**Hand-over after the visit: waste cap for liquid chromatography**

The customer runs a row of HPLC instruments. Each drains into a GL45 laboratory bottle on the floor tray, and today the tubes are pushed through foil. They want a proper screw cap with two tube ports: one for waste, one for a vent line to a carbon trap. We expect 5,000 a year.

What they need:

- Fits GL45 necks to DIN 168-1: thread 44.3 to 45.0 mm outside, core 42.3 mm at most, pitch 4 mm. The glass rim runs from 30 to 42 mm. The bore is nominally 30 mm, with its inner edge rounded about 1 mm. The neck is clear for 20 mm below the rim.
- Takes 1/8 inch tube (3.2 mm). Each tube runs through in one piece and its depth is set by hand. It must hold against a 10 N tug.
- Bottles are changed daily without disconnecting or twisting the tubes.
- The ports must also accept stock G1/8 plugs, hose barbs and vent filters.
- Vapour-tight at 0.1 bar when closed by hand, about 1.5 N m. It is not a pressure cap.
- At most 60 mm across and 70 mm tall, because bottles stand close together under a shelf. At most 70 g, so that a small empty bottle stays steady.
- A fitting survives a 10 N knock from any side. Off the bottle, the cap stays together under the same load, yet comes apart for cleaning by hand with no more than 100 N.
- Sees vapour and splashes of water, ethanol, methanol and acetonitrile, from 0 °C up to steam at 121 °C with threads loosened.

This is a premium accessory: fit and chemical resistance sell it, but it must not look extravagant beside the bottle.

We have CNC lathes and mills, a saw, printers and an assembly bench. Outside suppliers cover sheet metal, plastic and rubber moulding, extrusion, stock seals and glass.

# The design

## What the bottle and the tubes ask for

Three loads size the cap:

- **Closing, 1.5 N m on the collar.** With friction of 0.17 at the thread and 0.1 under the shoulder, the clamp force is 1500 / (0.64 + 0.17 × 22/cos 30° + 0.1 × 19.9) ≈ 220 N. I estimate 165 to 360 N from dry to slippery.
- **A 10 N knock or tug on a fitting**, at its outer end.
- **A tube nut tightened by fingers.** I take 0.2 N m, which is 200/12 ≈ 17 N at each side of a 12 mm hexagon.

The 0.1 bar is minor: 0.01 N/mm² over a 36 mm circle lifts with 10 N.

## Turning the cap but not the tubes

Closing takes about three turns. The tubes must stand still meanwhile, and this decides the layout.

| Choice | Options | Decision |
|---|---|---|
| Body | One-piece cap; swivelling ports in a one-piece cap; collar round a free-turning insert | **Collar and insert.** One piece twists the tubes three times. With swivelling ports they still wind round each other. |
| Bottle seal | O-ring against the neck's bore; flat ring on the rim | **Flat ring.** A 2 mm cord working from 10 to 30% squeeze covers only 0.4 mm of radius on as-moulded glass, and tightening can't load it further. |
| Tube fitting | Seat cut in the insert; separate stem | **Stem.** A seat in the insert saves two pieces but gives up the G1/8 port. |
| Fitting material | Stainless steel; PTFE | **PTFE.** Each stem and nut together hold about 3.2 cm³, so steel adds about 37 g over the two fittings and takes the cap to about 98 g. |

The insert has a 42 × 2.5 mm flange under the collar's shoulder and a 36.8 mm boss through its 37.6 mm opening. A 29.2 mm spigot centres it in the 30 mm neck. As the cap tightens, PP slides on PTFE at the shoulder, while the rubber grips the glass.

## Keeping the insert in the collar

The flange can't pass the opening, so the insert enters through the collar's mouth with its fittings on. Their corners span 22 + 13.86 = 35.9 mm. That sets the port distance at 22 mm, because two catches stand at 36 mm in the opening.

The catches reach 0.4 mm a side under the boss and stay 0.15 mm clear of its 35.7 mm neck. The collar springs oval to let the boss by. At an estimated 140 N/mm a side, each catch presses with 56 N. On the 30° ramp, pushing out takes 2 × 56 × tan 36° ≈ 81 N. The boss's 15° lead brings pushing in down to about 45 N.

## Sealing on glass

The silicone ring is 3 mm thick and 41.5 × 31.5 mm. A raised land on its back, out to 36 mm, gathers the load: over the glass, 220 N on 239 mm² gives at most about 0.9 MPa. I expect about 20% squeeze, or 0.6 mm, at which the rest of the back just bears too. The ring is the stop, and its springback takes up creep in the plastics.

Its inner lip lies in a groove of the spigot. A stock 26 × 2 mm O-ring clamps it there: lip and cord add up to 3.1 mm in a 2.8 mm groove. The O-ring only keeps the seal in place. It is EPDM, which stands up to all four liquids and to steam; FKM, sold in the same size, doesn't suit methanol or acetonitrile.

The collar's thread has a 45.3 mm root and a ridge 1.36 mm high, which overlaps the smallest neck by 0.86 mm a side. The solid shows the ridge 1.0 mm high; the mould's core is ground to the full form.

## Gripping an unbroken tube

Nut, ferrule, stem and insert are bored through, 3.4 mm in general and 3.3 mm in the ferrule. The stem's flat end pushes the ferrule into a 60° cone in the nut. The ferrule's own cone is 50°, so its thin nose closes first. A third of a turn on M9 × 1 moves it 0.33 mm, enough to close the nose by 0.38 mm on diameter. A 3.175 mm tube leaves only 0.125 mm to close.

At 0.2 N m the thrust is 200 / (0.16 + 0.1 × 4.2/cos 30° + 0.1 × 2.9) ≈ 215 N. On the 31.6 mm² where ferrule and stem meet, that is 6.8 MPa, high for PTFE over months. The nut therefore has thread to spare for retightening.

The stem has a taper R1/8 thread in a parallel port. Driven 2.5 mm past its gauge plane, it overlaps by 2.5/16 = 0.16 mm on diameter and locks without adhesive. Its conical tip seats on the port's floor, ahead of the thread.

A 10 N knock at the nut's end acts 29.5 mm above the port. On the 8.6 mm thread core this gives 295/60 = 4.9 MPa. At the foot of the upper thread, 17.8 mm below the nut's end, it is 178/44 = 4.0 MPa.

## What each piece is made of, and how

| Piece | Count | Material | Process | What it asks of the shape |
|---|---|---|---|---|
| Collar | 1 | PP | Injection moulded, unscrewing core | Drafted skirt; 12 rim pockets to hold it while the core turns; a ridge that runs into the shoulder |
| Insert | 1 | PTFE | Turned from rod; ports drilled and tapped on a mill | Room under the tap |
| Sealing ring | 1 | Silicone, 40 Shore A | Compression moulded | Parting line off both sealing faces |
| O-ring | 1 | EPDM | Bought | Stock size, stretched 4% |
| Stem | 2 | PTFE | Sawn hexagon bar, turned at both ends | Upper thread, bore and end face in one chucking |
| Ferrule | 2 | PTFE | Turned from rod | A land at the nose |
| Nut | 2 | PTFE | Sawn hexagon bar, drilled, coned and tapped | Thread, seat and tube hole reached from the open end |

At 5,000 a year a mould pays for the collar, with its thread, 36 flutes and catches. A moulded PP insert would be a block over 10 mm thick, prone to sinks and voids, and a poorer bearing against a PP collar. PTFE can't be injection moulded, so it is machined.

## Putting it together

1. Stretch the sealing ring's lip over the spigot, then roll the O-ring in front of it.
2. Screw both stems home at 0.4 N m.
3. Set a ferrule on each stem, nose up, and start the nuts.
4. Push the insert, fittings first, through the collar's mouth until it snaps. Keep the hexagons away from the catches.
5. Check that it turns freely, and leak-test samples.

## Check against the brief

| Target | Verdict |
|---|---|
| GL45 neck, 44.3 to 45.0 mm | Met: 0.86 mm overlap on the smallest, at least 0.14 mm clearance a side on the largest, at nominal size; the collar's moulding tolerance and shrinkage must be kept within that |
| Skirt within 20 mm of the rim | Met: 17 mm, nearly 18 mm with the ring squeezed hard |
| 1/8 inch tube in one piece | Met: 3.3 mm at the narrowest |
| 10 N tug on the tube | To be tested; estimated grip 25 N |
| Tubes not twisted | Insert turns freely in the loose collar; slip at the shoulder during tightening to be tested |
| Stock G1/8 fittings | Met for threads up to 8 mm long and bodies up to 30 mm across, which clear the other nut, once the stem is out; up to 22 mm across with one in each port |
| Tight at 0.1 bar | To be tested |
| 60 mm across, 70 mm tall | Met: 54 and 61.5 mm |
| 70 g | Met: 61 g |
| 10 N knock | Not shown: bending alone gives 4.9 MPa at the worst section, about half of PTFE's yield at room temperature, and the taper's squeeze has to be added. At 121 °C the yield falls to about that stress, so a shorter fitting or a stronger stem must be worked out, then tested hot |
| Stays together at 10 N, apart below 100 N | To be tested; estimated 81 N straight, 45 N rocking |
| Solvents, steam at 121 °C | PP, PTFE and EPDM suit both; the rings' life is to be tested |
| Premium, not extravagant | Plain blue collar, white fittings; the customer has yet to judge the look. Not costed |

Weak spots that stay open:

- Methanol and acetonitrile pass slowly through silicone. Both rings are wear parts. The loss is to be measured; if the customer can't allow it, the sealing ring needs a PTFE facing.
- PTFE creeps, so nuts need retightening. How long they keep a 10 N grip sets how often.
- The stem should break away at about twice the nut's loosening torque, but it is only PTFE. Its hexagon should be held when a nut is turned.
- Only 0.8 mm of PTFE remains between each tube bore and the O-ring groove.
- The O-ring stands wider than the neck's bore. With the ring squeezed hard, a lip rounded less than about 0.9 mm would touch it, and so may a rounder one if the spigot sits off centre. A 1.5 mm cord, in a groove narrowed to suit, would stand only 30 mm wide; this must be worked out before release.

design.py (build123d, millimetres) builds the pieces and their assembly, and ends with product, the parts list, where each made piece names the folder of its shop programs. Its other words: bodies: what moves as one, the first standing still; joins: how the copies of a body hold; joints: a tree, each at 0 in the pose drawn; holds_by: the pair that keeps a setting, or hand, or load; followers: pushed along until they touch; order: each copy with the way it comes from, and how far; show: about six seconds of the product at work; stands: false if it is held, hung or bolted down; comes_out: pulls right out; pushed: stays until it is moved on; yearly: how many are made in a year; spec: the ratings, loads, sizes and flows of such a product.

FILE: design.py
"""GL45 HPLC waste cap: a PP collar round a free-turning PTFE insert with two compression fittings for 1/8 inch tube."""
from math import ceil, cos, radians, sqrt, tan

from build123d import *


# Collar; heights count from its mouth
COLLAR_D, COLLAR_H = 54, 25
BAND_H, BAND_DRAFT, SKIRT_DRAFT = 6, 1.5, 5.5  # a smooth band at the mouth, a fluted skirt above it
RIM_R, TOP_R = 0.5, 2
FLUTES, FLUTE_R, FLUTE_DEPTH, FLUTE_START = 36, 3.5, 0.7, 6.2
POCKETS, POCKET_PCD = 12, 48.8  # in the rim: the mould's dogs hold the collar by them while its core unscrews
POCKET_L, POCKET_W, POCKET_DEPTH, POCKET_DRAFT = 4.2, 1.7, 1.5, 5
SHOULDER_T, SHOULDER_R, INNER_DRAFT = 2.5, 1, 1
OPENING_D = 37.6  # passes the insert with its fittings on, and has room to spring oval
# Two catches in the opening snap into the insert's neck: about 45 N pushes the insert in, and 80 N straight out again for cleaning
CATCHES, CATCH_D, CATCH_ARC, CATCH_LAND, CATCH_RAMP = 2, 36, 30, 0.6, 30

# Cap thread for a GL45 neck to DIN 168-1: round, right hand, one start. It is a listed thread, formed at these sizes by a core that unscrews
GL_D, GL_PITCH, GL_DEPTH = 45.3, 4, 1.36
GL_FLANK, GL_CREST_R, GL_BASE = 30, 0.5, 2.2
GL_START, GL_START_ANGLE = 2.8, 55
DRAWN_DEPTH, DRAWN_BASE = 1, 1.8

# Sealing ring: 40 Shore A, on the rim of a GL45 neck
RING_OD, RING_ID = 41.5, 31.5
RING_T, LAND_D, LAND_H = 3, 36, 0.5  # 1.5 N m on the collar squeezes the raised land on its back by about 20%
LIP_ID, LIP_T, LIP_R = 27.5, 1.1, 0.5  # the O-ring clamps this lip to the flange
ORING_ID, ORING_CORD = 26, 2  # a keeper for the sealing ring, set back from the glass's rounded lip

# Insert
SPIGOT_D, SPIGOT_H, SPIGOT_R = 29.2, 4, 0.8  # enters the 30 mm bore of a GL45 neck
PORT_PITCH, BORE_D = 22, 3.4  # passes 1/8 inch tube
GROOVE_D, GROOVE_W = 27, 2.8  # stretches the O-ring by 4%, and keeps it when it swells
FLANGE_D, FLANGE_T = 42, 2.5  # turns inside the thread's 42.6 crests
BOSS_D, BOSS_H, NECK_D = 36.8, 9.5, 35.7
BOSS_LEAD, BOSS_LEAD_ANGLE = 2.5, 15  # spreads the catches
EDGE = 0.3  # broken edges and corners

# Ports: parallel G1/8 (Rp1/8), which take stock plugs, hose barbs and vent filters too. Stems: taper R1/8 to ISO 7-1, drawn plain
PIPE_D, PIPE_PITCH, PIPE_TAPER, PIPE_GAUGE, PIPE_DRILL = 9.73, 0.907, 1 / 16, 4, 8.8
PIPE_ENGAGED = 6.5  # screwed home at 0.4 N m, 2.5 past its gauge plane, the taper locks the stem against the nut's torque
PORT_THREAD, PORT_DEPTH, FLOOR_ANGLE = 8, 9.5, 118
TIP_D, TIP_FACE_D = 8, 4  # the stem's tip seats on the port's floor, ahead of the thread

# Fittings
THREAD_D, PITCH = 9, 1  # M9 x 1 between stem and nut
HEX_AF, HEX_FACE_D, HEX_CHAMFER = 12, 11.6, 30
NUT_L, NUT_TOP = 13, 61.5
NUT_DEPTH, NUT_THREAD = 9, 7.5
RUN_OUT, STEM_HEX_H, STEM_THREAD = 1.5, 7, 11
LEAD_IN, MOUTH_CHAMFER = 0.7, 0.2  # where the threads start
TUBE_LEAD = 0.5  # guides the tube's end into the nut
SEAT_D, SEAT_ANGLE = 6.5, 30  # a cone of 60 degrees included in the nut's solid end
FERRULE_D, FERRULE_L, FERRULE_BORE = 7.5, 5, 3.3  # grips 1/8 inch tube; its flat back seals on the stem's end
NOSE_D, NOSE_ANGLE = 4, 25  # more slender than its seat, so that the nose closes first
SWAGE_TURN = 120  # from touching to tight: the ferrule is driven into the nut's cone, which shuts it on the tube
FERRULE_TRAVEL = 0.8  # leaves room to retighten a worn ferrule

COLLAR_TURN, INSERT_TURN, NUT_TURNS = 6.5, 23, (18, 8)


def slope(degrees):
    return tan(radians(degrees))


CEILING = COLLAR_H - SHOULDER_T
GL_TURNS = ceil((CEILING + GL_BASE / 2 - GL_START) / GL_PITCH)
FLANGE_Z = CEILING - FLANGE_T
RING_Z = FLANGE_Z - RING_T
INSERT_TOP = FLANGE_T + BOSS_H
STEM_Z = FLANGE_Z + INSERT_TOP
NUT_Z = NUT_TOP - NUT_L
FERRULE_Z = NUT_Z + NUT_DEPTH + (SEAT_D - NOSE_D) / 2 / slope(SEAT_ANGLE) - FERRULE_L
STEM_H = FERRULE_Z - STEM_Z
TIP_Z = -PORT_DEPTH - (PIPE_DRILL - TIP_FACE_D) / 2 / slope(FLOOR_ANGLE / 2)
TIP_L = (TIP_D - TIP_FACE_D) / 2 / slope(FLOOR_ANGLE / 2)
NECK_RAMP = (BOSS_D - NECK_D) / 2 / slope(CATCH_RAMP)
NOSE_L = (FERRULE_D - NOSE_D) / 2 / slope(NOSE_ANGLE)
TAP_DRILL = THREAD_D - PITCH
HEX_CORNER_D = HEX_AF / cos(radians(30))
PORTS = [(PORT_PITCH / 2, 0), (-PORT_PITCH / 2, 0)]
ON_FLOOR = (Align.CENTER, Align.CENTER, Align.MIN)


def corner(sketch, r, z):
    """The vertex of a half section that lies nearest to this radius and height."""
    return sketch.vertices().sort_by_distance((r, z, 0))[0]


def gl_thread(depth, base):
    """The ridge of the bottle thread, turn by turn. It rises out of the wall near the mouth and runs on into the shoulder, so that its core can unscrew."""
    root, crest, sunk = GL_D / 2, GL_D / 2 - depth, 0.3
    wide, narrow = base / 2 + sunk * slope(GL_FLANK), base / 2 - depth * slope(GL_FLANK)
    path, start = Helix(GL_PITCH, GL_PITCH, root), Pos(0, 0, GL_START) * Rot(0, 0, GL_START_ANGLE)
    with BuildPart() as turn:
        with BuildSketch(Plane.XZ) as form:
            Polygon((root + sunk, -wide), (root + sunk, wide), (crest, narrow), (crest, -narrow), align=None)
            fillet(form.vertices().group_by(Axis.X)[0], GL_CREST_R)
        sweep(path=path, is_frenet=True)
    lead_in = extrude(turn.faces().filter_by(GeomType.PLANE).sort_by(Axis.Z)[0], sqrt((root + sunk) ** 2 - crest**2))
    return [start * lead_in, *[start * Pos(0, 0, k * GL_PITCH) * turn.part for k in range(GL_TURNS)]]


def catch():
    """z = 0 is the shoulder's underside. The insert's neck rests on the ramp."""
    tip, root = CATCH_D / 2, OPENING_D / 2 + 0.1
    with BuildPart() as barb:
        with BuildSketch(Plane.XZ):
            Polygon((tip, 0), (root, 0), (root, CATCH_LAND + (root - tip) / slope(CATCH_RAMP)), (tip, CATCH_LAND), align=None)
        revolve(axis=Axis.Z, revolution_arc=CATCH_ARC)
    return barb.part


def make_collar(depth=DRAWN_DEPTH, base=DRAWN_BASE):
    band = COLLAR_D / 2 - BAND_H * slope(BAND_DRAFT)
    top = band - (COLLAR_H - BAND_H) * slope(SKIRT_DRAFT)
    bore, opening = GL_D / 2, OPENING_D / 2 + SHOULDER_T * slope(INNER_DRAFT)
    turns, barb = gl_thread(depth, base), catch()
    with BuildPart() as collar:
        with BuildSketch(Plane.XZ) as wall:
            Polygon((bore, 0), (COLLAR_D / 2, 0), (band, BAND_H), (top, COLLAR_H), (opening, COLLAR_H),
                    (OPENING_D / 2, CEILING), (bore, CEILING), align=None)
            fillet(corner(wall, top, COLLAR_H), TOP_R)
            fillet(corner(wall, bore, CEILING), SHOULDER_R)
            fillet([corner(wall, COLLAR_D / 2, 0), corner(wall, bore, 0)], RIM_R)
            fillet(corner(wall, opening, COLLAR_H), EDGE)
        revolve(axis=Axis.Z)
        add(turns)
        split(bisect_by=Plane.XY.offset(COLLAR_H), keep=Keep.BOTTOM)
        with PolarLocations(band + FLUTE_R - FLUTE_DEPTH, FLUTES):
            with Locations(Location((0, 0, FLUTE_START), (0, -SKIRT_DRAFT, 0))):
                Cylinder(FLUTE_R, COLLAR_H, align=ON_FLOOR, mode=Mode.SUBTRACT)
        with Locations((0, 0, CEILING)), PolarLocations(0, CATCHES):
            add(barb)
        with BuildSketch():
            with PolarLocations(POCKET_PCD / 2, POCKETS):
                RectangleRounded(POCKET_W, POCKET_L, EDGE)
        extrude(amount=POCKET_DEPTH, taper=POCKET_DRAFT, mode=Mode.SUBTRACT)
    return collar.part


def make_insert():
    """z = 0 is the flange's sealing face."""
    spigot, groove, flange, neck, boss = SPIGOT_D / 2, GROOVE_D / 2, FLANGE_D / 2, NECK_D / 2, BOSS_D / 2
    with BuildPart() as insert:
        with BuildSketch(Plane.XZ) as half:
            Polygon((0, -SPIGOT_H), (spigot, -SPIGOT_H), (spigot, -GROOVE_W), (groove, -GROOVE_W), (groove, 0), (flange, 0),
                    (flange, FLANGE_T), (neck, FLANGE_T), (neck, FLANGE_T + CATCH_LAND), (boss, FLANGE_T + CATCH_LAND + NECK_RAMP),
                    (boss, INSERT_TOP - BOSS_LEAD), (boss - BOSS_LEAD * slope(BOSS_LEAD_ANGLE), INSERT_TOP), (0, INSERT_TOP), align=None)
            fillet(corner(half, spigot, -SPIGOT_H), SPIGOT_R)
            chamfer([corner(half, flange, 0), corner(half, flange, FLANGE_T)], EDGE)
        revolve(axis=Axis.Z)
        with Locations((0, 0, INSERT_TOP)), Locations(*PORTS):
            Hole(PIPE_DRILL / 2, PORT_DEPTH)
            CounterSinkHole(PIPE_D / 2, PIPE_D / 2 + MOUTH_CHAMFER, PORT_THREAD, 90)
        with Locations((0, 0, INSERT_TOP - PORT_DEPTH)), Locations(*PORTS):
            CounterSinkHole(BORE_D / 2, PIPE_DRILL / 2, counter_sink_angle=FLOOR_ANGLE)
    return insert.part


def hexagon(height):
    """A length of hexagon bar with its corners turned off at both ends."""
    face, corners = HEX_FACE_D / 2, HEX_CORNER_D / 2
    bevel = (corners - face) * slope(HEX_CHAMFER)
    with BuildPart() as bar:
        with BuildSketch():
            RegularPolygon(corners, 6)
        extrude(amount=height)
        with BuildSketch(Plane.XZ):
            Polygon((0, 0), (face, 0), (corners, bevel), (corners, height - bevel), (face, height), (0, height), align=None)
        revolve(axis=Axis.Z, mode=Mode.INTERSECT)
    return bar.part


def make_stem():
    """z = 0 is the port's mouth."""
    middle, tip, stud, r = hexagon(STEM_HEX_H), TIP_D / 2, PIPE_D / 2, THREAD_D / 2
    with BuildPart() as stem:
        with BuildSketch(Plane.XZ):
            Polygon((0, TIP_Z), (TIP_FACE_D / 2, TIP_Z), (tip, TIP_Z + TIP_L), (tip, -PIPE_ENGAGED), (stud, stud - tip - PIPE_ENGAGED),
                    (stud, RUN_OUT), (r, RUN_OUT), (r, STEM_H - LEAD_IN), (r - LEAD_IN, STEM_H), (0, STEM_H), align=None)
        revolve(axis=Axis.Z)
        with Locations((0, 0, RUN_OUT)):
            add(middle)
        with Locations((0, 0, STEM_H)):
            CounterSinkHole(BORE_D / 2, BORE_D / 2 + EDGE, counter_sink_angle=90)
    return stem.part


def make_ferrule():
    """z = 0 is the flat back."""
    bore, back = FERRULE_BORE / 2, FERRULE_D / 2
    with BuildPart() as ferrule:
        with BuildSketch(Plane.XZ):
            Polygon((bore + EDGE, 0), (back, 0), (back, FERRULE_L - NOSE_L), (NOSE_D / 2, FERRULE_L), (bore, FERRULE_L), (bore, EDGE), align=None)
        revolve(axis=Axis.Z)
    return ferrule.part


def make_nut():
    """z = 0 is the open end."""
    bar = hexagon(NUT_L)
    with BuildPart() as nut:
        add(bar)
        with Locations(Plane.XY.reverse()):
            Hole(TAP_DRILL / 2, NUT_DEPTH)
            CounterSinkHole(THREAD_D / 2, THREAD_D / 2 + MOUTH_CHAMFER, NUT_THREAD, 90)
        with Locations(Plane.XY.offset(NUT_DEPTH).reverse()):
            CounterSinkHole(BORE_D / 2, SEAT_D / 2, counter_sink_angle=2 * SEAT_ANGLE)
        with Locations((0, 0, NUT_L)):
            CounterSinkHole(BORE_D / 2, BORE_D / 2 + TUBE_LEAD, counter_sink_angle=90)
    return nut.part


def make_sealing_ring():
    """z = 0 is the face that bears on the bottle."""
    lip, bore, land, rim = LIP_ID / 2, RING_ID / 2, LAND_D / 2, RING_OD / 2
    with BuildPart() as ring:
        with BuildSketch(Plane.XZ) as section:
            Polygon((bore, 0), (rim, 0), (rim, RING_T - LAND_H), (land + LAND_H, RING_T - LAND_H), (land, RING_T),
                    (lip, RING_T), (lip, RING_T - LIP_T), (bore, RING_T - LIP_T), align=None)
            fillet(corner(section, bore, RING_T - LIP_T), LIP_R)
        revolve(axis=Axis.Z)
    return ring.part


def make_o_ring():
    """As it lies, stretched, in its groove."""
    with BuildPart() as ring:
        Torus((GROOVE_D + ORING_CORD) / 2, ORING_CORD / 2)
    return ring.part


LYING = Location(Plane((0, 0, COLLAR_D / 2), x_dir=(0, 0, 1), z_dir=(0, 1, 0)))
INSERT = LYING * Rot(0, 0, INSERT_TURN)
FITTINGS = [INSERT * Pos(*port) for port in PORTS]

if __name__ == "__main__":
    stem, ferrule, nut = make_stem(), make_ferrule(), make_nut()
    assembly = Compound(children=[
        LYING * Rot(0, 0, COLLAR_TURN) * make_collar(),  # Collar-1
        INSERT * Pos(0, 0, FLANGE_Z) * make_insert(),  # Insert-1
        INSERT * Pos(0, 0, RING_Z) * make_sealing_ring(),  # Sealing ring-1
        INSERT * Pos(0, 0, FLANGE_Z - GROOVE_W + ORING_CORD / 2) * make_o_ring(),  # O-ring-1
        *[port * Pos(0, 0, STEM_Z) * stem for port in FITTINGS],  # Stem
        *[port * Pos(0, 0, FERRULE_Z) * ferrule for port in FITTINGS],  # Ferrule
        *[port * Pos(0, 0, NUT_Z) * Rot(0, 0, turn) * nut for port, turn in zip(FITTINGS, NUT_TURNS)],  # Nut
    ])


def point(frame, z, x=0):
    return [round(v, 2) for v in (frame * Pos(x, 0, z)).position]


def thread(male, start, end, at=(0, 0), d=THREAD_D, pitch=PITCH):
    return {"male": male, "d": d, "pitch": pitch, "from": [*at, start], "to": [*at, end]}


GL45 = thread(False, 0, CEILING - SHOULDER_R, d=GL_D, pitch=GL_PITCH) | {"depth": GL_DEPTH, "form": "DIN 168-1"}
PIPE = {"d": PIPE_D, "pitch": PIPE_PITCH}
TOP, MOUTH = [0, 1, 0], [0, -1, 0]
NUT_TIGHT, NUT_OFF = -SWAGE_TURN, round(360 * (STEM_Z + STEM_H - NUT_Z) / PITCH)
NUT_GRIP = point(FITTINGS[0] * Rot(0, 0, NUT_TURNS[0] + 30), NUT_Z + NUT_L / 2, HEX_AF / 2)
COLLAR_GRIP = point(LYING, BAND_H, COLLAR_D / 2)
NUT_RESISTS = [["Nut-1", "Stem-1"], ["Nut-1", "Ferrule-1"], ["Ferrule-1", "Stem-1"]]
CAP_RESISTS = [["Collar-1", "Insert-1"], "Sealing ring-1"]

product = {
    "name": "GL45 HPLC waste cap with two ports",
    "yearly": 5000,
    "pieces": {
        "Collar": {"folder": "collar", "material": "PP", "finish": "#146cf0 plastic", "threads": [GL45]},
        "Insert": {"folder": "insert", "material": "PTFE", "finish": "white plastic",
                   "threads": [thread(False, INSERT_TOP, INSERT_TOP - PORT_THREAD, port, **PIPE) for port in PORTS]},
        "Sealing ring": {"folder": "sealing_ring", "material": "silicone", "finish": "#d8dff4 plastic"},  # translucent, 40 Shore A
        "O-ring": {"bought": f"ORING {ORING_ID}x{ORING_CORD}", "material": "rubber EPDM", "finish": "#0c8c96 plastic"},
        "Stem": {"folder": "stem", "material": "PTFE", "finish": "white plastic",
                 "threads": [thread(True, -PIPE_ENGAGED, 0, **PIPE), thread(True, STEM_H, STEM_H - STEM_THREAD)]},
        "Ferrule": {"folder": "ferrule", "material": "PTFE", "finish": "white plastic"},
        "Nut": {"folder": "nut", "material": "PTFE", "finish": "white plastic", "threads": [thread(False, 0, NUT_THREAD)]},
    },
    # The stems stay locked in the insert in use, and are unscrewed only to change the fitting
    "bodies": {"insert": ["Insert-1"], "collar": ["Collar-1"], "nut 1": ["Nut-1"], "nut 2": ["Nut-2"], "ferrule 1": ["Ferrule-1"], "ferrule 2": ["Ferrule-2"]},
    "joins": [["Collar-1", "Insert-1", "snap"]],
    "joints": [
        # On a bottle the collar also goes down 4 mm a turn, and is held by its thread once the ring is squeezed
        {"name": "swivel", "type": "hinge", "on": "insert", "moves": "collar", "at": point(LYING, CEILING), "axis": TOP, "holds_by": "hand"},
        *[{"name": f"nut {n}", "type": "screw", "on": "insert", "moves": f"nut {n}", "at": point(port, NUT_Z), "axis": TOP, "pitch": PITCH,
           "range": [NUT_TIGHT, NUT_OFF], "comes_out": True} for n, port in enumerate(FITTINGS, 1)],
        # The stem's end drives the ferrule up into the nut's cone; it springs part of the way back, and can be pushed out once the nut is off
        *[{"name": f"ferrule {n}", "type": "slide", "on": f"nut {n}", "moves": f"ferrule {n}", "at": point(port, FERRULE_Z), "axis": TOP,
           "range": [0, FERRULE_TRAVEL], "holds_by": [f"Ferrule-{n}", f"Nut-{n}"]} for n, port in enumerate(FITTINGS, 1)],
    ],
    "followers": [{"joint": f"ferrule {n}", "between": [f"Ferrule-{n}", f"Stem-{n}"], "pushed": True} for n in (1, 2)],
    "order": [
        {"put": ["Insert-1"]},
        {"put": ["Sealing ring-1"], "from": MOUTH, "travel": 10},
        {"put": ["O-ring-1"], "from": MOUTH, "travel": 10},
        {"put": ["Stem-1", "Stem-2"], "from": TOP, "travel": 15},
        {"put": ["Ferrule-1", "Ferrule-2"], "from": TOP, "travel": 10},
        {"put": ["Nut-1", "Nut-2"], "from": TOP, "travel": 15},
        {"put": ["Collar-1"], "from": TOP, "travel": 65},
    ],
    "show": [
        {"move": {"nut 1": 1080, "nut 2": 1080}, "seconds": 1.5},
        {"move": {"nut 1": NUT_TIGHT, "nut 2": NUT_TIGHT}, "seconds": 1.5},
        {"move": {"swivel": -1080}, "seconds": 3},
    ],
    "stands": False,  # in use it is screwed on a bottle
    "spec": {
        "size": [COLLAR_D, NUT_TOP, COLLAR_D],
        "grams": 61,
        "mates": [["Collar-1", "GL45 cap"], ["Insert-1", "G1/8"]],
        "wetted": ["Insert-1", "Stem-1", "Stem-2", "Ferrule-1", "Ferrule-2", "O-ring-1", "Sealing ring-1"],
        # The liquid runs in the tubes; the silicone and EPDM rings meet only its vapour, and are renewed as wear parts. Autoclaved with its threads loose
        "meets": ["water", "ethanol", "methanol", "acetonitrile", "autoclave"],
        "range_c": [0, 121],
        "loads": [{"on": "Nut-1", "newtons": 10, "way": way, "at": point(FITTINGS[0], NUT_TOP)} for way in (TOP, MOUTH, [1, 0, 0])]
                 + [{"joint": "nut 1", "newton_metres": 0.2}],
        # The solvent runs in the user's tube, which lies in this passage; 0.1 bar is the leak test
        "flows": [{"of": "solvent", "bar": 0.1, "in": point(port, NUT_TOP - 1), "out": point(port, FLANGE_Z - SPIGOT_H + 1), "bore": 3.1} for port in FITTINGS],
        "acts": [
            {"act": "fitting nut loosen", "joint": "nut 1", "from": NUT_TIGHT, "to": NUT_OFF, "grip": "Nut-1", "at": NUT_GRIP, "hold": "Stem-1",
             "by": NUT_RESISTS, "curve": [[NUT_TIGHT, 130], [NUT_TIGHT / 2, 30], [0, 5], [NUT_OFF, 5]], "source": "worked"},
            {"act": "feed tube", "mate": "1/8 inch tube", "from": 0, "to": 60, "at": point(FITTINGS[0], NUT_TOP), "hold": "Insert-1",
             "by": ["tube rubs in the ferrule's bore"], "curve": [[0, 0], [5, 1], [10, 3], [60, 3]], "source": "usual value"},
            {"act": "fitting nut tighten", "joint": "nut 1", "from": NUT_OFF, "to": NUT_TIGHT, "grip": "Nut-1", "at": NUT_GRIP, "hold": "Stem-1",
             "by": NUT_RESISTS, "curve": [[NUT_OFF, 5], [0, 10], [NUT_TIGHT / 2, 110], [NUT_TIGHT, 200]], "source": "worked"},
            {"act": "screw cap close", "mate": "GL45 bottle", "from": 0, "to": 1080, "grip": "Collar-1", "at": COLLAR_GRIP,
             "by": CAP_RESISTS, "curve": [[0, 20], [1025, 40], [1070, 1000], [1080, 1500]], "source": "usual torque, travel worked"},
            {"act": "turn collar round insert", "joint": "swivel", "from": 0, "to": 360, "grip": "Collar-1", "at": COLLAR_GRIP, "hold": "Insert-1",
             "by": [["Collar-1", "Insert-1"]], "curve": [[0, 0.3], [360, 0.3]], "source": "worked"},
            {"act": "screw cap open", "mate": "GL45 bottle", "from": 1080, "to": 0, "grip": "Collar-1", "at": COLLAR_GRIP,
             "by": CAP_RESISTS, "curve": [[1080, 750], [1070, 500], [1025, 40], [0, 20]], "source": "usual torque, travel worked"},
            {"act": "lift", "mate": "GL45 bottle", "from": 0, "to": 100, "grip": "Collar-1", "at": COLLAR_GRIP,
             "by": ["weight"], "curve": [[0, 0.6], [100, 0.6]], "source": "worked"},
        ],
    },
}
